**Six-axis laser cutting robot arm**

**Who needs it and why**
- Public railway and bus workshops, and the panel makers who supply them, trim and repair formed body panels that a flat-bed laser cannot reach.
- They buy by tender, keep equipment for decades and repair it themselves.
- We plan 1,500 arms a year, each with its cutting head. Laser, booth and control cabinet are bought separately.

**Performance**
- Payload 60 kg, its centre up to 150 mm ahead of the tool flange and 180 mm off the flange's axis, so that the arm can also carry other tools. A further 35 kg of equipment rides on the forearm.
- Reach 2,033 mm from the base axis to the wrist centre, with no blind sector round the base.
- The full load is held continuously, stretched out level.
- Wrist tilt at least 100° each way.
- Speed at least 90°/s on every axis, 220°/s on the wrist axes.
- Repeatability 0.1 mm.
- The nozzle follows uneven sheet by at least 8 mm each way while the arm keeps its path.
- Focus adjustable by at least 3 mm each way from outside.

**Fits and connections**
- Existing 800 × 800 mm floor plates, with four M20 anchors on a 640 mm circle.
- Tool flange to ISO 9409-1-100-6-M8.
- Fibre with QBH connector, 1,070 nm; nitrogen at 20 bar; cooling water at 4 bar.
- Cabinet with 600 V servo drives and 24 V brake outputs.

**Limits**
- Mass at most 800 kg, for the workshops' hoists and forklifts.
- IP64 against cutting dust and splashes.

**Service**
- Workshop staff restore each axis's zero with a hand gauge after changing a motor.
- The optic nearest the cut is changed at the cell without disturbing the others.

**Cost**
- Production cost of arm and head at most €26,000. Tenders are scored on price and on the cost of spares.

## Design

**What the stretched arm weighs**

The hardest case is the arm held out level with everything on it. The flange then lies 850 + 833 + 170 = 1,853 mm from the shoulder, and the payload's centre up to 2.05 m. The payload brings 60 × 9.81 × 2.05 = 1,210 N m, and the forearm equipment 35 × 9.81 × 0.95 = 330 N m. I estimate the arm's own weight at 1,900 N m. The shoulder must hold about 3,400 N m all day.

**A shoulder without a balancer**

A gas or spring balancer would take much of that load. It would also add two pivots, a part that loses force with age, and cost. The alternative is a drive large enough to do without. The base's reducer, rated 3,136 N m, would be overloaded. A reducer with the same flange but wider discs gives 4,900 N m and reaches 22 mm deeper into the link arm. Its ratio is 1 + 40 × 73/17 = 172.8. With 85% efficiency, the 36 N m motor holds 36 × 172.8 × 0.85 = 5,290 N m, and its 32 N m brake holds 5,530 N m. The cost aim settles it: one larger drive and no balancer.

**Link arm on one side, wrist motors behind**

A forked link arm would stiffen the elbow, but its second leg would stand where the elbow motor sits. I hold the forearm from one side. The price is twist: 229 kg × 9.81 × 0.25 m = 560 N m, and 106 more with the payload off to the far side. In a closed iron beam with 10 mm walls round at least 0.03 m², that is about 1.1 MPa.

The three wrist motors could sit at the wrist. They weigh 16 kg, and 0.82 m ahead of the elbow they would add 130 N m. The elbow could carry that, but 102 mm square motors would stand beside the panel being cut. Behind the elbow they balance part of the forearm instead. The elbow then needs just under 1,000 N m against its reducer's 1,568.

The base axis carries no weight in torque, only inertia. I estimate 900 kg m² with the motor, so 6,700 N m peak reaches 128°/s in 0.3 s. Its reducer's bearings see an estimated 5,000 N m of tilting at rest, which the supplier must confirm.

**Three drives through one wrist**

A 40 mm tube turns the roll axis. Inside it run a 25 mm tube and a 12 mm shaft for tilt and flange. Two bevel pairs in the fork turn these drives sideways, and two toothed belts take them to the tilt axis. A third pair feeds the flange's reducer.

The load's centre lies √(320² + 180²) = 367 mm from the tilt axis, so tilt and roll need 589 N × 0.367 m = 216 N m. The wrist's own parts, mainly a 4.3 kg reducer 0.12 m out and a 3 kg flange at 0.15 m, add about 10 N m, which makes 226. Both are rated 250 N m, and those parts would have to weigh over three times as much to reach it. The flange axis needs 589 × 0.18 = 106 N m of its 190. The three motors are identical, which keeps spares few; the last two reducers share a size but not a ratio.

**More than a full turn, and still a hard stop**

A fixed stop has width and leaves a blind sector. I use a loose steel ring that swings 52° each way, so the controller can allow 185° each way. The column meets the ring through a single-use damper that takes 2,400 J in 54 mm. The stretched, loaded arm brings an estimated 2,250 J.

**Iron, aluminium and sheet at 1,500 a year**

Base, column and link arm are sand cast in ductile iron. Aluminium would save mass, but it has under half the stiffness, so links as stiff would cost more, and the 800 kg limit leaves room for iron. Beyond the elbow every kilogram loads two drives, so forearm and wrist are A356-T6. About 900 N m on the forearm tube's 330 cm³ section modulus gives 3 MPa, so strength does not set its 9 mm wall.

Sand cores form the hollow links, and milling is kept to seats and faces. The connector box, the belt cover and the flange motor's mount are simple enough for permanent moulds. The drum round the base is rolled sheet in two halves, so its front comes off for cable work.

**A head that follows the sheet**

Moving the whole arm to follow a buckled panel would disturb the path. A bought slide moves only the head, 10 mm each way, guided by a capacitive gap sensor at the nozzle.

The head body is milled from aluminium, with a water gallery beside the beam. The focusing lens sits in a cartridge, where a knob shifts it 3.5 mm each way. Above and below it stands a cover glass in its own drawer. The lower glass bears 20 bar over a 22 mm opening. At 4 mm thick it would see 1.19 × 2 × (11/4)² = 18 MPa, against roughly 50 for fused silica. Pressure windows are given a factor of 4, so it is 5 mm thick, at 11.5 MPa. The upper glass is the same, so one spare serves both.

**Cables that twist**

One harness runs unbroken from the box behind the base to the motor plugs. It loops round the base axis inside the drum and crosses shoulder and elbow in conduits. The elbow's conduit is 1,100 mm long and clamped at mid-travel, so 139° each way twists it by 126° a metre. Covers and grommets are split to close round it.

**Building it, and finding zero again**

The base comes first, raised on an open stand, because the column's screws go in from below. Column, link arm and forearm follow, each on its reducer's screw circle. The wrist is built on a bench with its shafts and slides into the forearm; belts and motors go in from behind. The harness is laid next, the covers close over it, and the head goes on last.

Gauge cartridges over notches give the zero of all six axes. The base reducer's oil drains through a hose to a valve in the foot.

**Check against the brief**

- Payload, forearm load and continuous hold: met by calculation. Tilt and roll come closest to their rating, at about 226 N m against 250. The shoulder takes 3,400 of 4,800 N m; its reducer and brake ratings need the supplier's confirmation.
- Reach: met, 350 + 850 + 833 = 2,033 mm. Blind sector: none, 370° in all.
- Wrist tilt: met, 119° each way.
- Speed: met. The shoulder, the slowest, is rated 102°/s, and the slowest wrist axis 245°/s.
- Repeatability: to be tested. One arc minute at the shoulder is 0.54 mm at the flange, so 0.1 mm leaves that axis 0.19 arc minute at most. The suppliers must state how closely their reducers return to an angle from the same side, and this scatter must be summed over the axes before release.
- Sheet following: met, 10 mm each way. Focus: met, 3.5 mm.
- Floor plate: met for size and anchors; the foot's two 10 mm locating pins need holes drilled in the plate, to which the workshops have yet to agree. The foot reaches 362 mm from the axis toward the plate's edge; the connector box overhangs the plate above floor level.
- Tool flange: met in screws, recess, outside diameter and locating hole. A hole for a pressed pin, at 7.97 mm, would be just under the standard's 8 H7, so the flange is reamed to that size and the pin is pressed into the adapter. Fibre connector: met. Cabinet supply: met for the six axes; the head's slide needs 48 V besides. The head comes with its own supply, which the cabinet's stop circuit cuts too. Gas and water tightness: to be tested.
- Mass: met, at an estimated 712 kg with the forklift pockets.
- IP64: to be tested.
- Zero by hand gauge: met on all six axes, on the tilt axis with the belt cover off. Two marks alone would leave the flange axis to the eye. They only bring it near; a cartridge on an ear of the swivel housing, clear of the fork, then finds a notch in the tool flange.
- Optic change: met, two screws and one drawer.
- Cost: not costed. The missing balancer, iron castings and shared motors serve it, but arm and head must be priced against the €26,000, and the spares with them, before release.
- Decades of use: not shown. The life of reducers, bearings, belts and the twisting harness must be worked out for the workshops' duty.

These weak spots remain, and I accept only the last three:
- The base damper has only 6% in hand, and none if the drive still pushes. At its 60 kN limit the stop block's edge and its pocket in the base will bruise, so both are inspected after a crash. The damper must give way to one of at least 5,000 J in the same stroke: 6,700 N m at 194 mm radius adds 1,860 J, which makes 4,110, and a fifth more covers the estimate. Lug, ring, stop block and pocket must be sized for its force.
- The rubber buffers of shoulder and elbow take 280 J, which isn't shown to be enough even for slow run-ins, since the drive may push on and the arm's weight adds to it. At full speed an estimated 1,070 J and 530 J arrive, and the arm must then be inspected. Both axes need crash dampers sized for these energies, their drives' push and the sinking arm's weight, with lugs and seats to match; this may cost some travel.
- When the robot hangs from a hoist, the eye bolt on the column's crown carries about 440 of its 500 kg.
- The wrist axes are coupled, and the controller must correct for it.
- The column's motor deck and the link arm's back are heavy places to pour; the first castings are to be sectioned there.

The model that follows has neither the stronger base stop nor the crash dampers of shoulder and elbow, and must not be released until it has both.

design.py (build123d, millimetres) builds the pieces and their assembly, and ends with product, the parts list, where each made piece names the folder of its shop programs. Its other words: bodies: what moves as one, the first standing still; joins: how the copies of a body hold; joints: a tree, each at 0 in the pose drawn; stops: copies that meet at the end of a range; loops: pins that close a linkage; couples: gears, screws, belts and cables; followers: pushed along until they touch; cables: drawn only; order: each copy with the way it comes from, and how far; show: about six seconds of the product at work; stands: false if it is held, hung or bolted down; mounted: what a wall, door or bench holds; along: threaded on before the wire is fixed; pushed: stays until it is moved on; yearly: how many are made in a year; spec: the ratings, loads, sizes and flows of such a product; drives: what moves each axis; tools: tool points with their payload; harnesses: wires and cables with their ends, holds and runs, cut to length. Part 1 of 5:

FILE: design.py
"""Six-axis industrial robot, 60 kg at 2,033 mm, with a fibre laser cutting head.

Each link is drawn in its own frame: x forward or along the link, y to the robot's left, z up.
"""
import math
from functools import cache
from typing import NamedTuple

from build123d import *


X, Y, Z = Vector(1, 0, 0), Vector(0, 1, 0), Vector(0, 0, 1)

# ---------------------------------------------------------------- axes
SHOULDER_X, SHOULDER_Z = 350, 815
LINK_LENGTH = 850
ARM_RISE, ARM_LENGTH = 145, 820
FLANGE_X = 170
POSE = {"A1": 0, "A2": -116, "A3": 143, "A4": 0, "A5": -25, "A6": 4}
RANGE = {"A1": (-185, 185), "A2": (-135, 35), "A3": (-120, 158), "A4": (-350, 350), "A5": (-119, 119), "A6": (-350, 350)}
MASTERING = {"A2": -90, "A3": 90}  # where each gauge pin finds its notch; the other axes at 0

# ---------------------------------------------------------------- shop practice
STOCK = 4  # machining allowance on the large castings
LIGHT_STOCK = 2.5  # and on the wrist's
LEAD = 0.5  # lead-in chamfers
SPIGOT_PLAY = 0.06  # H7/g6, taken off the spigot
BEARING_GRIP = 0.012  # one ring of each bearing is pressed: N7 in its housing, or m5 on its shaft
CUP_OVERSIZE = 0.025  # a drawn needle cup comes so much over its size, and takes that in its N6 seat
PUSH_FIT = 0.01  # h6, taken off the shaft: under gears, pulleys and inner rings that aren't pressed
PIN_HOLE = {3: 2.98, 6: 5.97, 8: 7.97, 12: 11.96, 20: 19.96}  # reamed for a pressed dowel
DRAFT_ANGLE = 2
DRAFT = math.tan(math.radians(DRAFT_ANGLE))
PITCH = {3: 0.5, 4: 0.7, 5: 0.8, 6: 1, 8: 1.25, 10: 1.5, 12: 1.75, 16: 2}  # ISO 261
CAP_HEAD = {3: (5.5, 2.5), 4: (7, 3), 5: (8.5, 4), 6: (10, 5), 8: (13, 6), 10: (16, 8), 12: (18, 10)}  # ISO 4762: head, key
CLEARANCE = {3: 3.4, 4: 4.5, 5: 5.5, 6: 6.6, 8: 9, 10: 11, 12: 13.5, 16: 17.5}  # ISO 273
# Cap screws are of grade 10.9. Screws and set screws go in with thread locker, which also seals the through holes
# The foundry solution-treats and ages the A356 castings to T6 before they are machined
# Covers and motor flanges are bedded in flange sealant; A1 to A3 run in oil, the wrist's gears in grease


# ---------------------------------------------------------------- bought drives
class Reducer(NamedTuple):
    """A cycloidal reducer. z = 0 is the face on which its case is screwed down; the output looks toward +z."""
    flange_d: float
    flange_t: float
    body_d: float
    spigot: float
    front: float
    out_d: float
    out_z: float
    bore: float
    case_screws: tuple  # count, thread, pitch circle
    out_screws: tuple


class Motor(NamedTuple):
    """A servo motor. z = 0 is its flange, the shaft points to +z, and the sockets stand on +y."""
    square: float
    body: float
    cap: float
    spigot_d: float
    screws: tuple
    hole_d: float
    shaft_d: float
    shaft: float
    sunk: float = 0  # the depth of the shaft's bore, if it takes a pinion
    brake: float = 0.9  # the brake's diameter, as a share of the stator's


class Stage(NamedTuple):
    """The spur stage of a main reducer: the motor's pinion and the three crank gears."""
    reducer: Reducer
    motor: Motor
    module: float
    pinion: int
    wheel: int
    motor_gap: float  # from the reducer's seat to the motor's
    crank_d: float


LARGE_REDUCER = Reducer(326, 24, 270, 20, 76, 230, 81, 40, (24, 10, 298), (18, 12, 170))  # A1
# A2 carries the arm without a balancer: its reducer has wider discs behind the same flange, and reaches deeper into the link arm
SHOULDER_REDUCER = LARGE_REDUCER._replace(front=98, out_z=103)
ELBOW_REDUCER = Reducer(276, 22, 226, 20, 66, 190, 71, 34, (20, 10, 252), (12, 12, 136))
ROLL_REDUCER = Reducer(214, 16, 160, 40, 16, 130, 21, 46, (24, 6, 197), (8, 8, 100))  # A4
WRIST_REDUCER = Reducer(146, 10, 120, 28, 24, 100, 28, 30, (18, 5, 134), (12, 8, 80))  # A5 and A6
MAIN_MOTOR = Motor(184, 182, 56, 180, (4, 12, 215), 14, 38, 40, 35)  # IEC flange FF215
SHOULDER_MOTOR = MAIN_MOTOR._replace(body=206, shaft=30, sunk=49, brake=1)  # A2: a longer stack and a larger brake, seated deeper in the column
WRIST_MOTOR = Motor(102, 140, 36, 95, (4, 8, 115), 10, 19, 50)  # IEC flange FF115
STAGES = {"A1": Stage(LARGE_REDUCER, MAIN_MOTOR, 1.5, 20, 70, 94, 28), "A2": Stage(SHOULDER_REDUCER, SHOULDER_MOTOR, 1.5, 17, 73, 70, 32),
          "A3": Stage(ELBOW_REDUCER, MAIN_MOTOR, 1.25, 20, 70, 119, 28)}
REDUCERS = {"A1": LARGE_REDUCER, "A2": SHOULDER_REDUCER, "A3": ELBOW_REDUCER, "A4": ROLL_REDUCER, "A5": WRIST_REDUCER, "A6": WRIST_REDUCER}
RING_PINS = 40
WRIST_RATIO = {"A4": 69, "A5": 73, "A6": 57}
CRANK_GEAR_Z = (-34, -21)
BACKLASH = 0.08
PINION_STEM, PINION_FACE = 20, 17
PINION_KEY, WRIST_KEY = (6, 25, 3.5), (4, 16, 2.5)  # DIN 6885 A: width and height, length, depth in the shaft; small for the thin tubes
SHAFT_SEAL = (38, 55, 8)  # DIN 3760
SEAL_SUNK = 8  # below the motor's seat
OIL_PLUG_R = 104
BEARINGS = {"6000": (10, 26, 8), "6901": (12, 24, 6), "6904": (20, 37, 9), "6304": (20, 52, 15), "6905": (25, 42, 9), "6907": (35, 55, 10),
            "6303": (17, 47, 14), "6812": (60, 78, 10), "HK1210": (12, 16, 10), "HK1216": (12, 18, 16)}  # ISO 15; drawn cups ISO 3245
GAUGE_REACH = {"A1": 24, "A2": 42, "A3": 63, "A4": 63, "A5": 24, "A6": 24}  # from a gauge cartridge's seat to the face with its notch
NOTCH_W, NOTCH_L, ZERO_MARK_W = 5, 8, 1.2  # V-notches of 90 degrees

# ---------------------------------------------------------------- base
A1_SEAT_Z = 508
PEDESTAL_TOP = A1_SEAT_Z - LARGE_REDUCER.out_z + 4
PEDESTAL_ROOF = PEDESTAL_TOP - 34
STOP_RING = (263, 342, 20)  # bore, outside, thickness
STOP_RING_Z = PEDESTAL_TOP - STOP_RING[2]
STOP_ANGLE, STOP_SWING = -20, 52  # where the column's lug hangs, and the ring's swing each way: the stop is met at 186 degrees
STOP_LUG, STOP_FLARE, STOP_NOSE = (180, 228), 20, (208, 9)  # radii of the lug, its flare at the root; radius and half angle of the ring's nose
DAMPER, DAMPER_STROKE = (40, 95, 12), 54  # diameter, length, stud; it stops the stretched arm with its full load at under 60 kN
DAMPER_R, DAMPER_SPREAD = 194, 29  # halfway through its stroke each damper stands square on the nose, so many degrees from the lug
STOP_BLOCK, STOP_BLOCK_R, STOP_BLOCK_SUNK, STOP_BLOCK_SCREWS = (22, 70, 25, 4), 153, 12, [(0, -20), (0, 20)]
FOOT_R, FOOT_TOP, LEDGE_Z = 280, 58, 40
ANCHOR_CIRCLE, ANCHOR_D, ANCHOR_PAD_Z = 640, 22, 32
DRUM_D, DRUM_TOP, DRUM_T, DRUM_SCREW_Z = 530, 333, 2, 49
DRUM_SEAMS, SEAM_GAP = (120, 300), 0.1  # degrees: the front half draws out sideways under the band
STRAP_T, STRAP_Z, STRAP_HALF = 6, (297, 327), 8  # joins the halves; its half width in degrees
BAND_D, BAND_Z, BAND_SCREW_Z, BAND_SCREWS = 558, (335, 509), 448, 5
BAND_HANGER = (20, 14, 4)  # depth, width, corner radius: slim enough to freeze with the column's skirt
DRUM_WINDOW = (228, 160, 100, 155)  # angle, length, height and z of the harness's way in
LOOP_R, LOOP_ANGLE = 226, 62  # the harness's loop round A1
BOX_X, BOX_Z, BOX_SIZE, BOX_WALL = -296, 225, (450, 180, 110), 6  # width, height, depth
BOX_SCREWS = [(u, v) for u in (-55, 55) for v in (-64, 64)]
BRACKET, BRACKET_FOOT = (150, 6, 310), 62  # width, thickness, top
BRACKET_TONGUE = (70, 30)  # its width at root and tip: it carries the notch of A1
DIAMOND_HEAD, DIAMOND_SHANK, DIAMOND_LAND = (8, 10), (6, 9), 1.6  # DIN 6321 C: the second of the bracket's two pins
BOX_ENTRY = (-180, 20)  # across and down from the box's middle
BOX_SPLIT, LID_T = -90, 4  # where connector plate and lid meet
GASKET_T, LID_SPACER = 3, (5.3, 8, 2)  # the spacers let the lid squeeze the foam by a third
BRIDGE = (16, 160, 6)  # carries the gasket under the joint of plate and lid
BOARD_SIZE, BOARD_Y, BOARD_HOLES, BOARD_POST = (190, 100), 95, [(x, y) for x in (-89, 0, 89) for y in (-44, 44)], 12
BOARD_T, BOARD_CORNER, BOARD_HOLE_D = 1.6, 3, 3.2

# ---------------------------------------------------------------- rotating column
SKIRT_R, SKIRT_Z = 312, (512, 520)
SHOULDER_R, COLUMN_WALL = 172, 14
A2_SEAT_Y = -54
COLUMN_CHEEK = ((500, 120, 850), (0.235, 1, 0.06))  # a point of the slanted motor side, and its normal
COLUMN_HEEL = (-370, 440)  # x, z: where the back would run out
COLUMN_SIDES = [(-260, 196, SHOULDER_R + 5), (320, 20, SHOULDER_R - 7)]  # y, x of the toe, radius of the crown
COLUMN_EDGE = 22
COLUMN_PLANS = [(515, 222, 192), (1010, 186, 170)]  # z, radius round the A1 motor, x of the step beside the link arm
MOTOR_POCKET_D, ELBOW_POCKET_D, WELL_D = 272, 254, 316
COLUMN_WINDOW = (0, 568, 78, 36)  # y, z, width, height
LEAD_HOLE = (118, 680, 42)  # x, z, diameter: the A2 motor's leads
CONDUIT_HOLE = (228, 580)  # x, z
BUFFER_RIB, RIB_Y = [(340, 628, 150), (110, 668, 5), (110, 513, 5), (250, 513, 5), (345, 588, 80), (486, 598, 5)], -142
RIB_SEAT = 60  # the length of the face that ends the rib, under the front buffer
FORK_PAD = (-106, 244, 618, 130, 92)  # x, y, z, length, height
A2_BUFFER_R, A2_BUFFER_Y = 205, -120
EYE_AT, EYE_THREAD, EYE_SEAT = [(285, 58, 984), (-132, 218, 664), (-132, -218, 664)], 16, 37  # the crown's eye carries 440 kg of its 500

# ---------------------------------------------------------------- link arm
LINK_FACE_Y, LINK_PARTING, LINK_WALL, LINK_FLANGE = -145, -205, 10, 26
# x, half width, y of the crease, y of the back
LINK_ROWS = [(0, 156, -268, -318), (100, 146, -261, -352), (250, 126, -247, -376), (420, 116, -238, -372), (600, 114, -232, -352),
             (750, 122, -230, -312), (LINK_LENGTH, 128, -230, -292)]
LINK_PORTS = {"A2": (0, -324, 194), "A3": (LINK_LENGTH, -300, 160)}  # x, y and diameter of the covered openings
LINK_HUBS = {"A2": 300, "A3": 232}  # inside the link arm, behind each reducer's output
LINK_LUGS = [(176, 250), (636, 708)]  # from x, to x
LUG_HALF, LUG_Y = 38, -108
LINK_BOSS = (24, -168, -150)  # a locating pad of the casting
COVER_T, COVER_RIM = 3, 17

# ---------------------------------------------------------------- forearm
A3_SEAT_Y, ELBOW_R, ELBOW_Y, ARM_WALL = -64, 142, 88, 9
NOSE_X, NOSE_D, REAR_X, REAR_WALL = 495, 214, -325, 14
# x, half width, bottom, top, corner radius
ARM_ROWS = [(-300, 94, 50, 230, 34), (-100, 96, 47, 233, 42), (100, 97, 46, 236, 50), (250, 98, 45, 239, 62), (380, 100, 44, 244, 84),
            (480, 103, 42, 248, 100)]
ELBOW_TOES = [(335, 75), (-235, 20)]  # where the elbow's flanks run into the tube and the belt case
BELT_CASE = [(-88, 222, 26), (-88, -76, 45), (72, -76, 60), (224, 66, 34), (224, 220, 24)]  # y, z, radius
BELT_CASE_X = -186
WING_GUSSET = [(-200, 80), (-80, 80), (-80, 93), (-184, 98, 60), (-189, 196), (-200, 196)]  # x, y: the blend from the tube into the belt case
WING_HOLLOW = [(-204, 70), (-110, 70), (-110, 83), (-196, 87, 70), (-200, 170), (-204, 170)]  # the core follows the blend, and keeps the wall even
WING_Z, WING_HEIGHT = 96, 100
ARM_PADS = [(100, 138, 242), (-215, 166, 244)]  # x, width, top: for 35 kg of extra load
BELT_CENTRES = 152  # 496-8M on 24 teeth
WRIST_MOTOR_AT = {"A4": (0, ARM_RISE - BELT_CENTRES), "A5": (BELT_CENTRES, ARM_RISE), "A6": (0, ARM_RISE)}  # y, z
BELT_TAKE_UP = 1  # the A4 and A5 motors shift so far each way on their screws to tension the belts
LANTERN_LENGTH = 84
ARM_BELT_X = {"A5": REAR_X + 16, "A4": REAR_X + 40}  # where the teeth begin
BULKHEAD_X = REAR_X + 76
ARM_PASSAGE, ARM_BOSS_Y = (222, 80), 102  # x, z of the harness's way through the forearm
ARM_PORT = (-275, 143, 50, 84)  # x, z, width, height of the belt port
A3_BUFFER_R, A3_BUFFER_Y, A3_STOP = 172, -121, (150, 204, -141)  # the buffers' block: its radii, and the y of its top
A3_GAUGE_AT, A4_GAUGE_R, GAUGE_EAR = Vector(24, 0, -178), 120, 20  # the gauge cartridges, and the thickness of their ears
CONDUIT_D, CONDUIT_SEAT = 36, 44

# ---------------------------------------------------------------- wrist
WRIST_RING = (24, 176, 32)  # the wrist housing's flange, its spigot's diameter and length
WRIST_BACK, SEAL_COVER_SCREWS = (120, 12), (6, 5, 138)  # bore and thickness of its back wall, which the seal cover closes
A4_SEAT_X = NOSE_X + WRIST_RING[0]
FORK_SEAT_X = A4_SEAT_X + ROLL_REDUCER.out_z - ARM_LENGTH
FORK_ROOT_X, FORK_ROOT_D, CHEEK_R = FORK_SEAT_X - 3.5, 182, 67
# x, right, left, half height, corner radius
FORK_ROWS = [(-268, -88, 88, 88, 86), (-235, -90, 89, 80, 66), (-200, -90, 91, 70, 42), (-150, -90, 96, 62, 28), (-88, -90, 100, 56, 22)]
FORK_THROAT = 82  # from the A5 axis to the faces that the swivel housing swings up to
THIN_CHEEK, THICK_CHEEK = (90, 116), (-76, -96)
CHEEK_RECESS, CHEEK_PAD = (98, 12), 96
CROSS_X = {"A5": -212, "A6": -154.25}  # 565-5M and 450-5M on 28 teeth, with 1 and 1.5 of slack
# x, z of the idlers, halfway through the throw of their eccentrics, over which they take up 0.9 to 3.8 and 0.7 to 2.9 of belt
IDLER_AT, IDLER_THROW = {"A6": (-104, 8), "A5": (-60, 8)}, 4
WRIST_BELT_Y = {"A6": -109, "A5": -125}  # where the teeth begin
BELT_COVER_TAIL, BELT_COVER_DEPTH, BELT_COVER_WALL, BELT_COVER_GRIP = 47, 61, 4, 5
OVAL_COVER, OVAL_X, OVAL_Y = (54, 78), -204.5, 94
SWIVEL_R, SWIVEL_RIGHT, A5_SEAT_Y, A6_SEAT_X = 73, -72, 62, 108
BEVEL = (2, 22, 9, 36)  # module, teeth, face, apex to back
GEAR_SPACER = 2  # between a long shaft's gear and its bearing, picked to set the backlash
TRUNNION_FLANGE, TRUNNION_SCREWS = (90, 6), (6, 5, 76)
TOOL_SCREWS, TOOL_PILOT, TOOL_FLANGE_D, TOOL_PIN = (6, 8, 100), 63, 125, 8  # ISO 9409-1-100-6-M8


class Pulley(NamedTuple):
    """An HTD pulley with one rim: teeth from z = 0, then the rim, then the hub. Its grooves follow ISO 13050, profile H."""
    teeth: int
    outside: float
    depth: float
    root_r: float
    flare: float  # degrees
    tip_r: float
    width: float
    rim_d: float
    hub_d: float
    length: float


ARM_PULLEY = Pulley(24, 59.75, 3.4, 2.7, 11, 0.9, 22, 66, 50, 35)  # 8M
WRIST_PULLEY = Pulley(28, 43.4, 2.1, 1.6, 5, 0.5, 14, 49, 34, 26)  # 5M

# ---------------------------------------------------------------- adapter and cutting head, in the flange's frame
ADAPTER_T, STEM_D, STEM_SPIGOT, STEM_END, HEAD_PLATE = 12, 26, 20, 140, (48, 60, 8)
SLIDE_SCREWS = [(y, z) for y in (-16, 16) for z in (-22, 22)]
SLIDE_X, SLIDE_SIZE, SLIDE_BOTTOM, SLIDE_TRAVEL = STEM_END + HEAD_PLATE[2], (55, 48, 196), -92, 10
BEAM_X = 270
HEAD_BODY = (-55, 24, 26, -62, 42)  # back, front, half width, bottom, top, from the beam
BEAM_BORE, LENS_D, TUBE_THREAD = 22, 28, 32
DRAWER_Z, DRAWER, CARTRIDGE_Z, CARTRIDGE = (23.5, -43.5), (9, 14), -12, (26, 44)  # heights of the tongue and of the front plate
HEAD_SCREW_Y, HEAD_SCREW_Z, FRONT_SCREW_Y = 21.5, (36.5, -56.5), 22.5
TONGUE_W, TONGUE_L, FRONT_T, SLOT_R = 37, 43, 4, 4
SLOT_LEAD, DUST_CORD = 1.4, 1  # a slot's chamfer leads the glass's seal in, and then holds the O-ring round the tongue
CELL_D, FOCUS_TRAVEL, FOCUS_THROW, FOCUS_PIN = 32, 3.5, 4, (3, 8)  # the knob's pin lifts the lens cell


# ================================================================ places
def facing(at, out, along=None):
    """The plane through a point that looks toward out."""
    out = Vector(out).normalized()
    along = along or (Y if abs(out.X) > 0.9 else X)
    return Plane(origin=Vector(at), x_dir=along - out * along.dot(out), z_dir=out)


def polar(r, angle):
    return r * math.cos(math.radians(angle)), r * math.sin(math.radians(angle))


def circle(plane, screws, z=0, start=None):
    """The points of a screw circle (count, thread, diameter) at height z over a plane; they straddle its x axis."""
    count, _, d = screws
    start = 180 / count if start is None else start
    return [plane.from_local_coords((*polar(d / 2, start + k * 360 / count), z)) for k in range(count)]


def over(plane, z, points=((0, 0),)):
    """Points at height z over a plane."""
    return [plane.from_local_coords((u, v, z)) for u, v in points]


# ================================================================ outlines and bodies
def corner_arcs(corners):
    """For each corner (u, v, radius) of a polygon: where its rounding begins, the corner, where it ends, and the angle that it turns."""
    points = [Vector(c[0], c[1]) for c in corners]
    for k, corner in enumerate(corners):
        here, back, ahead = points[k], points[k - 1] - points[k], points[(k + 1) % len(points)] - points[k]
        turn = math.pi - math.radians(back.get_angle(ahead))
        reach = (corner[2] if len(corner) > 2 else 0) * math.tan(turn / 2)
        yield here + back.normalized() * reach, here, here + ahead.normalized() * reach, turn


def outline(corners, plane=Plane.XY, flowing=False):
    """A polygon with rounded corners, as a face. flowing: its corners are curves that a smooth loft can run through."""
    arcs, edges = list(corner_arcs(corners)), []
    for (begin, corner, end, turn), following in zip(arcs, arcs[1:] + arcs[:1]):
        if begin != end and flowing:
            pull = 4 / 3 * math.tan(turn / 4) / math.tan(turn / 2)
            edges.append(Edge.make_bezier(begin, begin + (corner - begin) * pull, end + (corner - end) * pull, end))
        elif begin != end:
            chord = (begin + end) / 2
            edges.append(Edge.make_three_point_arc(begin, chord + (corner - chord) / (1 + 1 / math.cos(turn / 2)), end))
        if (following[0] - end).length > 1e-4:
            edges.append(Edge.make_line(end, following[0]))
    return plane * Face(Wire(edges))


def hull(circles, plane=Plane.XY, inset=0):
    """The outline of a band drawn round circles (u, v, radius), given anticlockwise."""
    rounds = [(Vector(u, v), r - inset) for u, v, r in circles]
    normals = [math.degrees(math.atan2((b - a).Y, (b - a).X) - math.acos((ra - rb) / (b - a).length))
               for (a, ra), (b, rb) in zip(rounds, rounds[1:] + rounds[:1])]
    edges = []
    for k, ((a, ra), (b, rb)) in enumerate(zip(rounds, rounds[1:] + rounds[:1])):
        come, go = normals[k - 1], normals[k]
        edges.append(Edge.make_three_point_arc(*(a + Vector(polar(ra, t)) for t in (come, come + (go - come) % 360 / 2, go))))
        edges.append(Edge.make_line(a + Vector(polar(ra, go)), b + Vector(polar(rb, go))))
    return plane * Face(Wire(edges))


def side_view(y):
    """The plane at y whose u and v are x and z."""
    return Plane.XZ.offset(-y)


def spun(profile, plane=Plane.XY):
    """A body of revolution about a plane's normal, from its profile (r, z, radius)."""
    with BuildPart() as body:
        revolve(outline(profile, Plane.XZ), Axis.Z)
    return plane * body.part.solid()


def tube(bore, d, z0, z1, plane=Plane.XY):
    return spun([(bore / 2, z0), (d / 2, z0), (d / 2, z1), (bore / 2, z1)], plane)


def sector(r0, r1, z0, z1, begin, end):
    """A length of a ring about z, between two angles."""
    with BuildPart() as body:
        revolve(outline([(r0, z0), (r1, z0), (r1, z1), (r0, z1)], Plane.XZ.rotated((0, 0, begin))), Axis.Z, end - begin)
    return body.part.solid()


def wedge(r0, r1, half, radius=0, back=0):
    """The corners of a tooth on the x axis, whose flanks point to the origin, or stand back from such flanks."""
    cos, sin = polar(1, half)
    return [(r, side * (r * sin - back) / cos, radius) for r, side in ((r0, -1), (r1, -1), (r1, 1), (r0, 1))]


def flank_seats(plane, r, half, back):
    """A seat on each flank of a wedge that lies in the plane."""
    return [facing(plane.from_local_coords(Vector(polar(r, side * half))) - out * back, out, plane.z_dir)
            for side in (1, -1) for out in [plane.from_local_coords(Vector(polar(1, side * (half + 90)))) - plane.origin]]


def radial(r, angle, z):
    """The plane that touches a cylinder about z."""
    return facing((*polar(r, angle), z), (*polar(1, angle), 0), Z)


def boss(plane, d, height, edge=3):
    """A cast boss with draft, whose top lies in the plane."""
    return spun([(0, -height), (d / 2 + height * DRAFT, -height), (d / 2, 0, edge), (0, 0)], plane)


def lug(plane, width, length, height, radius=6, edge=0):
    """A cast pad with draft, whose top lies in the plane."""
    with BuildPart() as body:
        with BuildSketch(Plane.XY.offset(-height)):
            RectangleRounded(width + 2 * height * DRAFT, length + 2 * height * DRAFT, radius + height * DRAFT)
        extrude(amount=height, taper=DRAFT_ANGLE)
        if edge:
            fillet(body.faces().sort_by(Axis.Z)[-1].edges(), edge)
    return plane * body.part.solid()


def slab(face, way):
    return Solid.extrude(face, way)


def oval(plane, width, height, depth):
    """A slot-shaped prism that stands on a plane."""
    r = min(width, height) / 2
    return slab(hull([(r - width / 2, r - height / 2, r), (width / 2 - r, height / 2 - r, r)], plane), plane.z_dir * depth)


def faired(rows, count, level_ends=False):
    """Rows at even steps, on curves that pass through the given ones and never overshoot them."""
    rates = [[(v - u) / (b[0] - a[0]) for u, v in zip(a, b)] for a, b in zip(rows, rows[1:])]
    level = [1] + [0] * (len(rows[0]) - 1)
    slopes = [level if level_ends else rates[0],
              *([2 * p * q / (p + q) if p * q > 0 else 0 for p, q in zip(a, b)] for a, b in zip(rates, rates[1:])),
              level if level_ends else rates[-1]]
    for i in range(count):
        x = rows[0][0] + (rows[-1][0] - rows[0][0]) * i / (count - 1)
        k = max(n for n in range(len(rows) - 1) if rows[n][0] <= x)
        h = rows[k + 1][0] - rows[k][0]
        t = (x - rows[k][0]) / h
        yield [(1 + 2 * t) * (1 - t) ** 2 * a + t * (1 - t) ** 2 * h * p + t * t * (3 - 2 * t) * b + t * t * (t - 1) * h * q
               for a, b, p, q in zip(rows[k], rows[k + 1], slopes[k], slopes[k + 1])]


# ================================================================ machined features
class Cut(NamedTuple):
    """A machined feature, repeated at several points of a finished face that looks toward out.

    kind: face (round, or (length, width)), seat (a bored fit with its lead-in), pocket ((length, width, radius)),
    slot (a pocket with a lead-in), spot (a counterbore or spot face), hole, reamed, tapped (depth is the full thread's),
    notch (a V of that width), flute (an end mill's track), deburr (a chamfer on a hole's far edge).
    """
    kind: str
    name: str
    at: list
    out: Vector
    size: object
    depth: float = 0
    cored: float = 0  # the opening that is there already
    above: float = 0  # metal that stands over the points
    pitch: float = 0  # of a fine thread
    run: Vector = None  # the cutter's way along a notch or flute

    @property
    def lead(self):
        return self.pitch or PITCH[self.size]

    @property
    def drilled(self):
        """Diameter and depth of the drilled hole."""
        if self.kind == "tapped":
            return round(self.size - self.lead + 0.001, 1), self.depth + 3 * self.lead
        return (round(self.size - 0.2, 1), self.depth + 0.5) if self.kind == "reamed" else (self.size, self.depth)


FACE_MILL = 63


def bearing_seat(number, pressed=True):
    """Bore and depth of a bearing's seat: N7, or H7 for a ring that is pushed in."""
    return BEARINGS[number][1] - BEARING_GRIP * pressed, BEARINGS[number][2]


def gauge_thread(axis, seat, wall):
    """The thread of a gauge cartridge, through its wall."""
    return Cut("tapped", f"{axis} gauge cartridge", [seat.origin], seat.z_dir, 10, wall + 3)


def gauge_notch(axis, point, out, along):
    return Cut("notch", f"{axis} gauge notch", [point], out, NOTCH_W, run=along.normalized() * NOTCH_L)


def rounded(length, width, radius, z=0, grown=0):
    """A rectangle with round corners, at height z."""
    return outline([(u * (length / 2 + grown), v * (width / 2 + grown), radius + grown) for u, v in ((-1, -1), (1, -1), (1, 1), (-1, 1))], Plane.XY.offset(z))


def cutter(cut):
    """What a feature takes away, about its own origin."""
    top = cut.above + 0.5
    if isinstance(cut.size, tuple):
        sides = (*cut.size, FACE_MILL / 2)[:3]
        room = slab(rounded(*sides, -cut.depth), Z * (cut.depth + top))
        if cut.kind == "slot":
            room += Solid.make_loft([rounded(*sides, z, z + SLOT_LEAD).outer_wire() for z in (-SLOT_LEAD - 1, top)], ruled=True)
        return room
    r = cut.size / 2
    if cut.kind == "deburr":
        return spun([(0, -cut.depth), (r + LEAD, -cut.depth), (r - LEAD, 2 * LEAD - cut.depth), (0, 2 * LEAD - cut.depth)])
    if cut.run:
        side = [(0, -r), (r + top, top)] if cut.kind == "notch" else [(0, -cut.depth), (r, -cut.depth), (r, top)]
        half, way = outline([*side, (0, top)], Plane.YZ.offset(cut.run.length / 2)), X * -cut.run.length
        ends = [Solid.revolve(half, 180, Axis(way / -2, -Z)), slab(half, way)]
        return ends[0].fuse(ends[1], *(part.rotate(Axis.Z, 180) for part in ends))
    mouth = [(r, -LEAD), (r + LEAD, 0), (r + LEAD, top)] if cut.kind == "seat" else [(r, top)]
    floor = [(0, -cut.depth), (r, -cut.depth)]
    if cut.kind in ("tapped", "reamed"):
        d, depth = cut.drilled
        floor = [(0, -depth), (d / 2, -depth), (d / 2, -cut.depth), (r, -cut.depth)]
    return spun([*floor, *mouth, (0, top)])


def machine(cuts):
    """Cuts the features into the part that is being built: faces first, then spot faces, seats and holes."""
    for kinds in (("face", "pocket", "slot"), ("spot",), ("seat",), ("hole", "tapped", "reamed"), ("notch", "flute", "deburr")):
        tools = [facing(p, cut.out, cut.run) * tool for cut in cuts if cut.kind in kinds for tool in [cutter(cut)] for p in cut.at]
        if tools:
            add(tools, mode=Mode.SUBTRACT)


# ================================================================ frames of the links and the drives
BASE = Rot(0, 0, -90)
COLUMN = BASE * Rot(0, 0, POSE["A1"])
LINK = COLUMN * Pos(SHOULDER_X, 0, SHOULDER_Z) * Rot(0, POSE["A2"], 0)
ARM = LINK * Pos(LINK_LENGTH, 0, 0) * Rot(0, POSE["A3"], 0)
FORK = ARM * Pos(ARM_LENGTH, 0, ARM_RISE) * Rot(POSE["A4"], 0, 0)
SWIVEL = FORK * Rot(0, POSE["A5"], 0)
FLANGE = SWIVEL * Pos(FLANGE_X, 0, 0) * Rot(POSE["A6"], 0, 0)
HEAD = FLANGE * Pos(BEAM_X, 0, 0)

# Each reducer's seat, in the frame of the link that carries its case
SEAT = {"A1": facing((0, 0, A1_SEAT_Z), -Z), "A2": facing((SHOULDER_X, A2_SEAT_Y, SHOULDER_Z), -Y), "A3": facing((0, A3_SEAT_Y, 0), -Y),
        "A4": facing((A4_SEAT_X, 0, ARM_RISE), X), "A5": facing((0, A5_SEAT_Y, 0), Y), "A6": facing((A6_SEAT_X, 0, 0), X)}
# and the same seat in the frame of the link that its output drives
OUTPUT = {"A1": SEAT["A1"], "A2": facing((0, A2_SEAT_Y, 0), -Y), "A3": facing((LINK_LENGTH, A3_SEAT_Y, 0), -Y),
          "A4": facing((A4_SEAT_X - ARM_LENGTH, 0, 0), X), "A5": SEAT["A5"], "A6": facing((A6_SEAT_X - FLANGE_X, 0, 0), X)}
BUFFER, SMALL_BUFFER = (42, 38, 10), (18, 7, 5)  # diameter, height, stud
BUFFER_BACK = LUG_HALF + 3 + BUFFER[1]  # from the middle of a lug to its buffer's seat, with 3 between them at the controller's limit


def shoulder_buffer(angle, side):
    """The seat of a buffer on the column, which the link arm's lug meets at that angle of A2."""
    link = Plane(Pos(SHOULDER_X, 0, SHOULDER_Z) * Rot(0, angle, 0))
    return facing(link.from_local_coords((A2_BUFFER_R, A2_BUFFER_Y, side * BUFFER_BACK)), link.z_dir * -side, Y)


A2_BUFFERS = [shoulder_buffer(RANGE["A2"][1], -1), shoulder_buffer(RANGE["A2"][0], 1)]
# One block fills the sector that the link arm's lug never enters, and backs both buffers of A3
A3_SPREAD = 180 - (RANGE["A3"][1] - RANGE["A3"][0]) / 2
A3_BLOCK = facing((0, A3_BUFFER_Y, 0), -Y, X.rotate(-Axis.Y, sum(RANGE["A3"]) / 2))
A3_BUFFERS = flank_seats(A3_BLOCK, A3_BUFFER_R, A3_SPREAD, BUFFER_BACK)


def gear_room(axis):
    """The cored room between a main reducer and its motor, with stock in the reducer's seat."""
    reducer, gap = STAGES[axis].reducer, STAGES[axis].motor_gap
    r, floor = reducer.body_d / 2 - STOCK, 30 - gap
    corner = min(10, CRANK_GEAR_Z[0] - floor)  # ends behind the crank gears
    return spun([(0, floor), (r - 3, floor, corner), (r + 1, 50), (0, 50)], SEAT[axis])


def drive_cuts(axis, above=STOCK):
    """The seats of a main reducer, of its motor and of the shaft seal between them."""
    reducer, seat = STAGES[axis].reducer, SEAT[axis]
    out, gap = seat.z_dir, STAGES[axis].motor_gap
    return [Cut("face", f"{axis} reducer face", over(seat, 0), out, reducer.flange_d + 4, cored=reducer.body_d - 14, above=above),
            Cut("seat", f"{axis} reducer seat", over(seat, 0), out, reducer.body_d, reducer.spigot + 1, reducer.body_d - 12),
            Cut("tapped", f"{axis} reducer screws", circle(seat, reducer.case_screws), out, reducer.case_screws[1], 22),
            Cut("face", f"{axis} motor face", over(seat, -gap), -out, 246, above=STOCK + 2 * (axis == "A3")),
            Cut("seat", f"{axis} motor seat", over(seat, -gap), -out, MAIN_MOTOR.spigot_d, 5),
            Cut("spot", f"{axis} shaft hole", over(seat, 5 - gap), -out, 46, 27),
            Cut("seat", f"{axis} seal seat", over(seat, 5 - gap), -out, SHAFT_SEAL[1], SEAL_SUNK + SHAFT_SEAL[2] - 5, 46),
            Cut("tapped", f"{axis} motor screws", circle(seat, MAIN_MOTOR.screws, -gap), -out, MAIN_MOTOR.screws[1], 24 if axis == "A3" else 19),
            Cut("tapped", f"{axis} oil plugs", over(seat, -gap, [(0, OIL_PLUG_R), (0, -OIL_PLUG_R)]), -out, 10, 33, pitch=1)]


# ================================================================ base frame
ANCHORS = circle(Plane.XY, (4, 20, ANCHOR_CIRCLE), ANCHOR_PAD_Z)
DRUM_SCREWS = [radial(DRUM_D / 2, a, DRUM_SCREW_Z) for a in range(30, 360, 60)]
BASE_CLAMPS = [facing((*polar(LOOP_R, a), FOOT_TOP + 6), Z, Vector(*polar(1, a + 90))) for a in (-90, LOOP_ANGLE - 17)]
BRACKET_SCREWS, BRACKET_PINS = ([(BOX_X - 38, side * y, ANCHOR_PAD_Z) for side in (-1, 1)] for y in (50, 28))
CLAMP_SPAN = 54  # between the screws of a harness clamp
CLAMP_SCREWS = [(0, -CLAMP_SPAN / 2), (0, CLAMP_SPAN / 2)]
BASE_TOOLING = Cut("hole", "Tooling and drain holes", circle(Plane.XY, (8, 6, 500), FOOT_TOP), Z, 7, FOOT_TOP + STOCK + 1)
FRAME_EARTH = (BOX_X - 38, 90, ANCHOR_PAD_Z)  # for the cabinet's bonding conductor
DRAIN_PORT = radial(FOOT_R + 1, 270, 17)  # a hose leads the oil of A1 here from the reducer's lowest point
STOP_SEAT = facing((STOP_BLOCK_R, 0, STOP_RING_Z), Z)
BASE_CUTS = [
    Cut("face", "Sole", [(0, 0, 0)], -Z, ANCHOR_CIRCLE + 110, cored=470, above=STOCK),
    Cut("face", "Roof under the reducer screws", [(0, 0, PEDESTAL_ROOF)], -Z, 204, cored=100, above=STOCK),
    Cut("face", "Pedestal top", [(0, 0, PEDESTAL_TOP)], Z, 290, cored=100, above=STOCK),
    Cut("seat", "A1 output seat", [(0, 0, PEDESTAL_TOP)], Z, LARGE_REDUCER.out_d, 4, 100),
    Cut("spot", "Anchor pads", ANCHORS, Z, 44, above=6),
    Cut("face", "Bracket pad", [(BOX_X - 34, 0, ANCHOR_PAD_Z)], Z, (92, 232, 10), above=3),
    Cut("tapped", "Bracket screws", BRACKET_SCREWS, Z, 10, 22),
    Cut("reamed", "Bracket pin", BRACKET_PINS[:1], Z, PIN_HOLE[8], 14),
    Cut("reamed", "Diamond pin", BRACKET_PINS[1:], Z, PIN_HOLE[DIAMOND_SHANK[0]], DIAMOND_SHANK[1] + 1),
    Cut("tapped", "Earth stud", [FRAME_EARTH], Z, 6, 12),
    Cut("tapped", "Harness clamp", [p for clamp in BASE_CLAMPS for p in over(clamp, 0, CLAMP_SCREWS)], Z, 6, 14),
]
STOP_CUTS = [Cut("pocket", "Stop block seat", [STOP_SEAT.origin], Z, (*STOP_BLOCK[:2], STOP_BLOCK[3]), STOP_BLOCK_SUNK),
             Cut("tapped", "Stop block screws", over(STOP_SEAT, -STOP_BLOCK_SUNK, STOP_BLOCK_SCREWS), Z, 8, 17)]
BASE_JIG = [BASE_TOOLING,
            Cut("hole", "A1 output screws", circle(OUTPUT["A1"], LARGE_REDUCER.out_screws, LARGE_REDUCER.out_z), Z, CLEARANCE[12], 32),
            Cut("hole", "Anchor holes", [p - Z * ANCHOR_PAD_Z for p in ANCHORS], -Z, ANCHOR_D, ANCHOR_PAD_Z + 4),
            Cut("reamed", "Locating pins", [(*polar(ANCHOR_CIRCLE / 2 + 31, a), ANCHOR_PAD_Z + 3) for a in (45, 225)], Z, 10, 40),
            Cut("tapped", "Drain valve", [DRAIN_PORT.origin], DRAIN_PORT.z_dir, 16, 14, above=1, pitch=1.5),
            Cut("hole", "Drain passage", over(DRAIN_PORT, -18), DRAIN_PORT.z_dir, 14, 28),
            *(Cut("tapped", "Drum screw", over(p, -DRUM_T), p.z_dir, 6, 12, above=STOCK) for p in DRUM_SCREWS)]
# Turned steps, milled round the outside: name, z of the ledge, its inner and outer diameter, height of the metal over it
BASE_LEDGES = [("Stop ring seat", STOP_RING_Z, STOP_RING[0] - 0.6, 360, STOP_RING[2] + STOCK),
               ("Drum seat", LEDGE_Z, DRUM_D - 2 * DRUM_T - 0.4, DRUM_D + 36, FOOT_TOP - LEDGE_Z)]


@cache
def base_room():
    roof = PEDESTAL_ROOF - STOCK
    return spun([(0, -50), (236, -50), (240, -STOCK), (238, 34, 10), (166, 34, 24), (154, roof - 28, 20), (112, roof, 20), (57, roof, 4),
                 (54, PEDESTAL_TOP + 40), (0, PEDESTAL_TOP + 40)])


@cache
def base_outside():
    ledge = STOP_RING_Z + STOCK
    with BuildPart() as base:
        add(spun([(0, -STOCK), (FOOT_R + 2, -STOCK), (FOOT_R, LEDGE_Z + 2, 6), (DRUM_D / 2 + 2, LEDGE_Z + 2, 3), (DRUM_D / 2 + 1, FOOT_TOP, 3),
                  (184, FOOT_TOP, 14), (171, ledge, 3), (136, ledge, 3), (135, PEDESTAL_TOP + STOCK, 3), (0, PEDESTAL_TOP + STOCK)]))
        for anchor in ANCHORS:
            way = Vector(anchor.X, anchor.Y, 0).normalized()
            add(lug(facing(anchor - way * 14 + Z * 3, Z, way), 120, 88, ANCHOR_PAD_Z + 3 + STOCK, 40, 4))
        add([lug(clamp, 30, 68, 10) for clamp in BASE_CLAMPS])
        add(lug(facing((BOX_X - 10, 0, ANCHOR_PAD_Z + 3), Z), 110, 208, ANCHOR_PAD_Z + 3 + STOCK, 12, 3))
    return base.part


def make_base_frame():
    with BuildPart() as base:
        add(base_outside())
        add(base_room(), mode=Mode.SUBTRACT)
        add([tube(inner, outer, z, z + height + 1) for _, z, inner, outer, height in BASE_LEDGES], mode=Mode.SUBTRACT)
        machine(BASE_CUTS + STOP_CUTS + BASE_JIG)
    return base.part


# ================================================================ rotating column
BAND_SCREW_SEATS = [radial(BAND_D / 2, a, BAND_SCREW_Z) for a in range(0, 360, 360 // BAND_SCREWS)]
FORK_PADS = [facing((FORK_PAD[0], side * FORK_PAD[1], FORK_PAD[2]), Y * side) for side in (1, -1)]
FORK_PAD_SCREWS = [(u, v) for u in (-46, 46) for v in (-28, 28)]
COLUMN_CLAMP = facing((*polar(LOOP_R + 4, LOOP_ANGLE), A1_SEAT_Z), -Z, Vector(*polar(1, LOOP_ANGLE + 90)))
HARNESS_SLOT = facing((*polar(216, 22), 500), Z, Vector(*polar(1, 112)))
RATING_PLATE = facing(facing(*COLUMN_CHEEK).from_local_coords((-320, 262, 0)), COLUMN_CHEEK[1])
RATING_PLATE_SIZE = (84, 70)
COLLAR_STEP = 30  # the link arm's collars are so much smaller than the reducers' flanges


def round_shoulder(r, angle, y):
    """The plane that looks away from the A2 axis, so many degrees above the front."""
    out = X.rotate(-Axis.Y, angle)
    return facing(Vector(SHOULDER_X, y, SHOULDER_Z) + out * r, out, Y)


A2_GAUGE = round_shoulder((SHOULDER_REDUCER.flange_d - COLLAR_STEP) / 2 + GAUGE_REACH["A2"], -38, -92)
A1_GAUGE = facing((BOX_X + BRACKET[1] / 2, 0, 532), Z)
A1_LUG, DAMPER_BACK = Plane.XY.rotated((0, 0, STOP_ANGLE)).offset(STOP_RING_Z + STOP_RING[2] / 2), DAMPER[1] - DAMPER_STROKE / 2
DAMPER_SEATS = flank_seats(A1_LUG, DAMPER_R, DAMPER_SPREAD, DAMPER_BACK)
COLUMN_EARTH = over(SEAT["A1"], -STAGES["A1"].motor_gap, [(105, -42), (105, 42)])


def column_body(wall):
    """The leaning body that carries the shoulder and surrounds the A1 motor: its side view cut by its plan. With a wall, the room in it."""
    cheek = facing(*COLUMN_CHEEK).offset(-wall)

    def left(x, z):
        return cheek.origin.Y - ((x - cheek.origin.X) * cheek.z_dir.X + (z - cheek.origin.Z) * cheek.z_dir.Z) / cheek.z_dir.Y

    with BuildPart() as body:
        loft([hull([(*COLUMN_HEEL, 40), (toe, COLUMN_HEEL[1], 40), (SHOULDER_X, SHOULDER_Z, r)], side_view(y), wall) for y, toe, r in COLUMN_SIDES], ruled=True)
        right = A2_SEAT_Y - STOCK + wall
        loft([outline([(wall - r, wall - r, r - 4 - wall), (front - wall, wall - r, r - 84 - wall), (front - wall, right, 20 + wall), (620, right),
                       (620, left(620, z)), (wall - r, left(wall - r, z), r - wall)], Plane.XY.offset(z + wall)) for z, r, front in COLUMN_PLANS],
             ruled=True, mode=Mode.INTERSECT)
        sole = body.faces().sort_by(Axis.Z)[0]
        flanks = [f for f in body.faces() if f != sole and not sloping(f)]
        fillet([e for f in body.faces() if f != sole and sloping(f) for e in f.edges() if any(e in g.edges() for g in flanks)], COLUMN_EDGE - wall)
    return body.part.solid()


def sloping(face):
    """True of the column's back, crown and chin, false of its steep flanks."""
    return any(abs(face.normal_at(v.center()).Z) > 0.4 for v in face.vertices())


@cache
def column_outside():
    under, rim = SKIRT_Z
    with BuildPart() as column:
        add(spun([(0, A1_SEAT_Z - STOCK), (163, A1_SEAT_Z - STOCK), (168, under, 3), (SKIRT_R, under), (SKIRT_R - 0.5, rim, 4), (140, 536), (0, 536)]))
        add(column_body(0))
        fillet(column.edges(Select.NEW), 9)
        with BuildPart() as rib:  # carries the front buffer and the conduit
            seat = sorted(over(A2_BUFFERS[0], 0, [(0, RIB_SEAT / 2), (0, -RIB_SEAT / 2)]), key=lambda p: p.Z)
            extrude(outline(BUFFER_RIB + [(p.X, p.Z, 5) for p in seat], side_view(RIB_Y)), 106, Y)
            fillet(rib.faces().sort_by(Axis.Y)[0].edges(), 4)
            add(boss(facing((290, RIB_Y + 78, 598), Y), 44, 80, 8), mode=Mode.SUBTRACT)
        top, toe = over(A2_BUFFERS[1], 0, [(0, 28), (0, -28)])
        add(slab(outline([(toe.X, toe.Z, 4), (top.X, top.Z, 5), (top.X - 22, top.Z - 26, 20), (top.X - 28, toe.Z - 56), (toe.X - 24, toe.Z - 56)],
                         side_view(A2_BUFFER_Y - 24)), Y * 46))  # carries the rear buffer
        add([lug(pad.offset(STOCK), *FORK_PAD[3:], 90, 10) for pad in FORK_PADS])
        with BuildSketch(*(facing(over(p, -DRUM_T - 10.2)[0] - Z * 12, Z, p.z_dir) for p in BAND_SCREW_SEATS)):  # hangers of the band
            RectangleRounded(*BAND_HANGER)
        extrude(amount=80)
        add([boss(facing(EYE_AT[0], Z), EYE_SEAT + 9, 36), boss(A1_GAUGE, 26, 16), lug(COLUMN_CLAMP, 30, 70, 8)])
        add(lug(A2_GAUGE.shift_origin(A2_GAUGE.origin + Y * 25), 72, 26, 23, 6))
        add(lug(round_shoulder(SHOULDER_R + 2, 66, A2_SEAT_Y + 8), 14, 20, 12, 4, 2))
        loft([outline(wedge(*STOP_LUG, DAMPER_SPREAD, 3, DAMPER_BACK - flare), A1_LUG.offset(z))
              for z, flare in ((-DAMPER[0] / 2 - 1, 0), (DAMPER[0] / 2 + 3, 0), (rim - A1_LUG.origin.Z, STOP_FLARE))], ruled=True)
    return column.part


@cache
def column_room():
    gap = STAGES["A1"].motor_gap
    with BuildPart() as room:
        add(column_body(COLUMN_WALL))
        add(spun([(0, 570), (WELL_D / 2 - 6, 570), (WELL_D / 2 + 1, 950), (0, 950)]))
        add(tube(0, 2 * SHOULDER_R - 26, -300, 20, SEAT["A2"]), mode=Mode.SUBTRACT)
        add(tube(0, 2 * SHOULDER_R - 8, -34, 20, SEAT["A2"]), mode=Mode.SUBTRACT)
        add(spun([(0, -gap - STOCK), (140, -gap - STOCK, 8), (146, -36, 8), (164, -36, 6), (166, 0), (0, 0)], SEAT["A1"]), mode=Mode.SUBTRACT)
        add(oval(facing((250, *COLUMN_WINDOW[:2]), X), *COLUMN_WINDOW[2:], 150))
        add(oval(HARNESS_SLOT, 130, 48, 45))
        add(tube(0, LEAD_HOLE[2], 0, 110, facing((LEAD_HOLE[0], 150, LEAD_HOLE[1]), Y)))
        add(tube(0, CONDUIT_SEAT - 6, 0, 170, facing((CONDUIT_HOLE[0], -10, CONDUIT_HOLE[1]), -Y)))
        add([oval(facing(pad.origin - pad.z_dir * 24 - Z * 15, -pad.z_dir), 70, 38, 90) for pad in FORK_PADS])
    return room.part


def motor_pocket(axis, d):
    """The cast recess in which a main motor stands."""
    floor = -STAGES[axis].motor_gap - STOCK
    return spun([(0, floor - 200), (d / 2 + 4, floor - 200), (d / 2 - 2, floor, 6), (0, floor)], SEAT[axis])

COLUMN_CUTS = [
    *drive_cuts("A1"), *drive_cuts("A2", above=9),
    Cut("spot", "Eye bolt seats", EYE_AT, Z, EYE_SEAT, above=5),
    Cut("tapped", "Eye bolts", EYE_AT, Z, EYE_THREAD, 30),
    Cut("tapped", "Earth studs", COLUMN_EARTH, Z, 6, 12),
    Cut("tapped", "Harness clamp", over(COLUMN_CLAMP, 0, CLAMP_SCREWS), -Z, 6, 13),
    Cut("spot", "Conduit seat", [(CONDUIT_HOLE[0], RIB_Y, CONDUIT_HOLE[1])], -Y, CONDUIT_SEAT, 20),
    *(Cut("face", "Fork pocket pad", [pad.origin], pad.z_dir, (FORK_PAD[3] + 6, FORK_PAD[4] + 6, 10), above=STOCK) for pad in FORK_PADS),
    *(Cut("tapped", "Fork pocket screws", over(pad, 0, FORK_PAD_SCREWS), pad.z_dir, 12, 30) for pad in FORK_PADS),
]
COLUMN_JIG = [*(Cut("tapped", "Band screw", over(p, -DRUM_T), p.z_dir, 6, 24) for p in BAND_SCREW_SEATS),
              *(Cut("tapped", "Buffer", [p.origin], p.z_dir, BUFFER[2], 16) for p in A2_BUFFERS),
              *(Cut("tapped", "Stop damper", [p.origin], p.z_dir, DAMPER[2], 18) for p in DAMPER_SEATS),
              gauge_thread("A1", A1_GAUGE, A1_GAUGE.origin.Z - SKIRT_Z[0]), gauge_thread("A2", A2_GAUGE, 23)]


def make_rotating_column():
    with BuildPart() as column:
        add(column_outside())
        add([column_room(), gear_room("A1"), gear_room("A2"), motor_pocket("A2", MOTOR_POCKET_D)], mode=Mode.SUBTRACT)
        machine(COLUMN_CUTS + COLUMN_JIG)
    return column.part


# ================================================================ link arm
def link_flank(half, crease, back, wall):
    """One side of the link arm's section, as corners (y, z, radius) from the inner face to the back."""
    half -= wall
    return [(LINK_FACE_Y - wall, half - 46 + wall / 2, 22), (LINK_PARTING + 17 - wall / 2, half - 0.6, 16 - wall), (LINK_PARTING, half),
            (crease, half - 2.5, 40), (back + wall, 0.68 * half + wall / 4, 34 - wall)]


def link_body(wall):
    """The link arm's bowed beam with its two round ends; with a wall, the room in it."""
    sections = []
    for x, *row in faired(LINK_ROWS, 15, level_ends=True):
        flank = link_flank(*row, wall)
        sections.append(outline(flank + [(y, -z, *r) for y, z, *r in flank[::-1]], Plane.YZ.offset(x), flowing=True))
    with BuildPart() as beam:
        loft(sections)
        for (x, *row), way in ((LINK_ROWS[0], -Y), (LINK_ROWS[-1], Y)):
            flank = link_flank(*row, wall)
            revolve(outline([(flank[0][0], 0), *flank, (flank[-1][0], 0)], Plane.YZ.offset(x), flowing=True), Axis((x, 0, 0), way), 180)
    return beam.part.solid()


def link_port(axis):
    x, y, _ = LINK_PORTS[axis]
    return facing((x, y, 0), -Y)


def cover_screws(axis):
    return 6, 6, LINK_PORTS[axis][2] + COVER_RIM + 1


@cache
def link_outside():
    with BuildPart() as link:
        add(link_body(0))
        add([*(boss(facing(over(OUTPUT[axis], REDUCERS[axis].flange_t + 1.5 - STOCK)[0], Y), REDUCERS[axis].flange_d - COLLAR_STEP, 114) for axis in LINK_PORTS),
             *(lug(facing(((a + b) / 2, LUG_Y, 0), Y), b - a, 2 * LUG_HALF, 42, 10, 6) for a, b in LINK_LUGS)])
        fillet(link.edges(Select.NEW), 7)
        add(lug(facing(LINK_BOSS, Y), 28, 22, LINK_BOSS[1] - LINK_PARTING, 5, 3))
        add([boss(link_port(axis).offset(2 * STOCK), d + 2 * COVER_RIM + 4, 80) for axis, (_, _, d) in LINK_PORTS.items()])
        add([boss(facing(over(link_port(axis), STOCK)[0], Y), d + 2 * COVER_RIM + 16, 60) for axis, (_, _, d) in LINK_PORTS.items()], mode=Mode.SUBTRACT)
    return link.part


@cache
def link_room():
    with BuildPart() as room:
        add(link_body(LINK_WALL))
        for axis, (_, _, d) in LINK_PORTS.items():
            reducer = STAGES[axis].reducer
            add(boss(OUTPUT[axis].offset(reducer.out_z + LINK_FLANGE + 2), LINK_HUBS[axis], 40, 8), mode=Mode.SUBTRACT)
            add(tube(0, d + 2 * COVER_RIM + 26, -LINK_WALL, 60, link_port(axis)), mode=Mode.SUBTRACT)  # the cover's ring, as thick as the wall
            add(spun([(0, -30), (d / 2 + 1, -30), (d / 2 - 2, 70), (0, 70)], link_port(axis)))
        r, wall = LINK_HUBS["A2"] / 2, A2_SEAT_Y - LINK_FACE_Y + LINK_WALL  # the shoulder's hub is blended into the inner wall
        add(spun([(r - 2, wall - 1), (r + 12, wall - 1), (r + 2, wall, 8), (r - 2, wall + 16)], OUTPUT["A2"]), mode=Mode.SUBTRACT)
    return room.part


def link_collar(axis):
    """The cast recess in which the link arm's collar surrounds a reducer's case."""
    reducer = STAGES[axis].reducer
    return boss(OUTPUT[axis].offset(reducer.front + 1 - STOCK), reducer.body_d + 4, reducer.front)


def link_cuts(axis):
    reducer, seat, port = STAGES[axis].reducer, OUTPUT[axis], link_port(axis)
    return [Cut("face", f"{axis} collar", over(seat, reducer.flange_t + 1.5), Y, reducer.flange_d - 20, cored=reducer.body_d, above=STOCK),
            Cut("face", f"{axis} collar floor", over(seat, reducer.front + 1), Y, reducer.body_d + 3, above=STOCK + 3),
            Cut("seat", f"{axis} output seat", over(seat, reducer.front + 1), Y, reducer.out_d, reducer.out_z - reducer.front - 1),
            Cut("face", f"{axis} cover face", [port.origin], -Y, LINK_PORTS[axis][2] + 2 * COVER_RIM + 6, cored=LINK_PORTS[axis][2] - 6, above=STOCK),
            Cut("spot", f"{axis} screw seats", circle(seat, reducer.out_screws, reducer.out_z + LINK_FLANGE), -Y, 20, above=3),
            Cut("tapped", f"{axis} cover screws", circle(port, cover_screws(axis)), -Y, 6, 12)]


A2_NOTCH = Plane(Rot(0, -MASTERING["A2"], 0) * Pos(-SHOULDER_X, 0, -SHOULDER_Z) * A2_GAUGE.offset(2 - GAUGE_REACH["A2"]).location)
LINK_EARTH = over(OUTPUT["A2"], SHOULDER_REDUCER.out_z + LINK_FLANGE, [(-30, -22), (-30, 22)])
LINK_CUTS = [*link_cuts("A2"), *link_cuts("A3"),
             Cut("spot", "Earth stud seats", LINK_EARTH, -Y, 20, above=3), Cut("tapped", "Earth studs", LINK_EARTH, -Y, 6, 12),
             Cut("flute", "A2 gauge notch", [A2_NOTCH.origin], Y, 6, 5, above=12.5, run=A2_NOTCH.z_dir * -4),
             gauge_notch("A3", Vector(LINK_LENGTH, LUG_Y, 0) + A3_GAUGE_AT.rotate(Axis.Y, MASTERING["A3"]), Y, A3_GAUGE_AT.rotate(Axis.Y, MASTERING["A3"]))]
LINK_JIG = [Cut("hole", f"{axis} output screws", circle(OUTPUT[axis], REDUCERS[axis].out_screws, REDUCERS[axis].out_z), Y, CLEARANCE[12], LINK_FLANGE + 3)
            for axis in LINK_PORTS]


def make_link_arm():
    with BuildPart() as link:
        add(link_outside())
        add([link_room(), link_collar("A2"), link_collar("A3")], mode=Mode.SUBTRACT)
        machine(LINK_CUTS + LINK_JIG)
    return link.part


# ================================================================ forearm housing
NOSE = facing((NOSE_X, 0, ARM_RISE), X)
MOTOR_SEAT = {axis: facing((REAR_X, y, z), -X) for axis, (y, z) in WRIST_MOTOR_AT.items()}
BELT_PORT = facing((ARM_PORT[0], BELT_CASE[-1][0] - 2, ARM_PORT[1]), Y)
BELT_PORT_SCREWS = [(0, side * (ARM_PORT[3] / 2 + 8)) for side in (-1, 1)]
BELT_CASE_SLOPE = [Vector(-276, y, z) for y, z, _ in BELT_CASE[2:4]]
ARM_CLIP = facing((BELT_CASE_SLOPE[0] + 2 * BELT_CASE_SLOPE[1]) / 3, (BELT_CASE_SLOPE[1] - BELT_CASE_SLOPE[0]).cross(X))
CLIP_D, CLIP_T, CLIP_SCREW = 22, 3, (0, 22)
A3_GAUGE = facing(A3_GAUGE_AT + Y * (LUG_Y + GAUGE_REACH["A3"]), Y)
A4_GAUGE = facing((ARM_LENGTH + FORK_ROOT_X - GAUGE_REACH["A4"], -A4_GAUGE_R, ARM_RISE), -X)
ARM_EARTH = facing((REAR_X, 84, 58), -X)
NOSE_PLUGS = [(428, 105, ARM_RISE - 14), (428, 105, ARM_RISE - 40)]
# The A4 reducer's screws that a driver reaches past the fork run on into the forearm; the others hold it to the wrist housing
WRIST_SCREWS = [p for p in circle(SEAT["A4"], ROLL_REDUCER.case_screws) if abs(p.Z - ARM_RISE) > 75]
ROLL_SCREWS = [p for p in circle(SEAT["A4"], ROLL_REDUCER.case_screws) if abs(p.Z - ARM_RISE) < 75]


def arm_tube(wall):
    """The forearm's tube, square behind and round at the nose; with a wall, the room in it."""
    with BuildPart() as body:
        loft([outline([(wall - half, low + wall, r - wall), (half - wall, low + wall, r - wall), (half - wall, top - wall, r - wall),
                       (wall - half, top - wall, r - wall)], Plane.YZ.offset(x), flowing=True) for x, half, low, top, r in faired(ARM_ROWS, 12)])
    return body.part.solid()


def elbow(wall):
    """The drop-shaped housing round the A3 drive; with a wall, the room in it."""
    side = [(0, 0, ELBOW_R), (*ELBOW_TOES[0], 24), (0, 130, 40), (*ELBOW_TOES[1], 50)]
    with BuildPart() as body:
        loft([hull(side, side_view(y), wall + abs(y) * DRAFT) for y in (A3_SEAT_Y - STOCK + wall, 0, ELBOW_Y - wall)], ruled=True)
        fillet(body.faces().sort_by(Axis.Y)[-1].edges(), 9)
    return body.part.solid()


def belt_case(wall):
    """The case behind the elbow on which the three wrist motors stand; with a wall, the room in it."""
    with BuildPart() as body:
        section = outline(BELT_CASE, Plane.YZ.offset(REAR_X + (REAR_WALL if wall else -STOCK)))
        section = Face(section.outer_wire().offset_2d(-wall)) if wall else section
        extrude(section, BELT_CASE_X - wall - section.center().X, X)
        fillet(body.faces().sort_by(Axis.X)[-1].edges(), 22 - wall)
    return body.part.solid()


@cache
def arm_outside():
    with BuildPart() as arm:
        add(arm_tube(0))
        add(elbow(0))
        fillet(arm.edges(Select.NEW), 12)
        add(belt_case(0))
        add(slab(outline(WING_GUSSET, Plane.XY.offset(WING_Z)), Z * WING_HEIGHT))
        add(spun([(0, -75), (96, -75), (NOSE_D / 2, -30, 30), (NOSE_D / 2, STOCK), (0, STOCK)], NOSE))
        for x, width, top in ARM_PADS[::-1]:
            add(lug(facing((x, 0, top + STOCK), Z), 40, width, 50))
        fillet(arm.edges(Select.NEW), 5)
        add(slab(outline(wedge(*A3_STOP[:2], A3_SPREAD, 4, BUFFER_BACK), A3_BLOCK.offset(A3_BUFFER_Y - A3_STOP[2])), Y * (A3_SEAT_Y - A3_STOP[2])))
        add([boss(facing((ARM_PASSAGE[0], side * ARM_BOSS_Y, ARM_PASSAGE[1]), Y * side), 62, 50) for side in (1, -1)])
        add([lug(facing(gauge.offset(-GAUGE_EAR / 2).origin + out * 14, out, gauge.z_dir), GAUGE_EAR - 2, width, height, 4, 3)
             for gauge, out, width, height in ((A3_GAUGE, -Z, 36, 62), (A4_GAUGE, -Y, 26, 34))])
        add([tube(0, 20, -GAUGE_EAR, 0, gauge) for gauge in (A3_GAUGE, A4_GAUGE)])
        add(lug(facing((428, 105, ARM_RISE - 27), Y), 26, 52, 20, 12))
    return arm.part
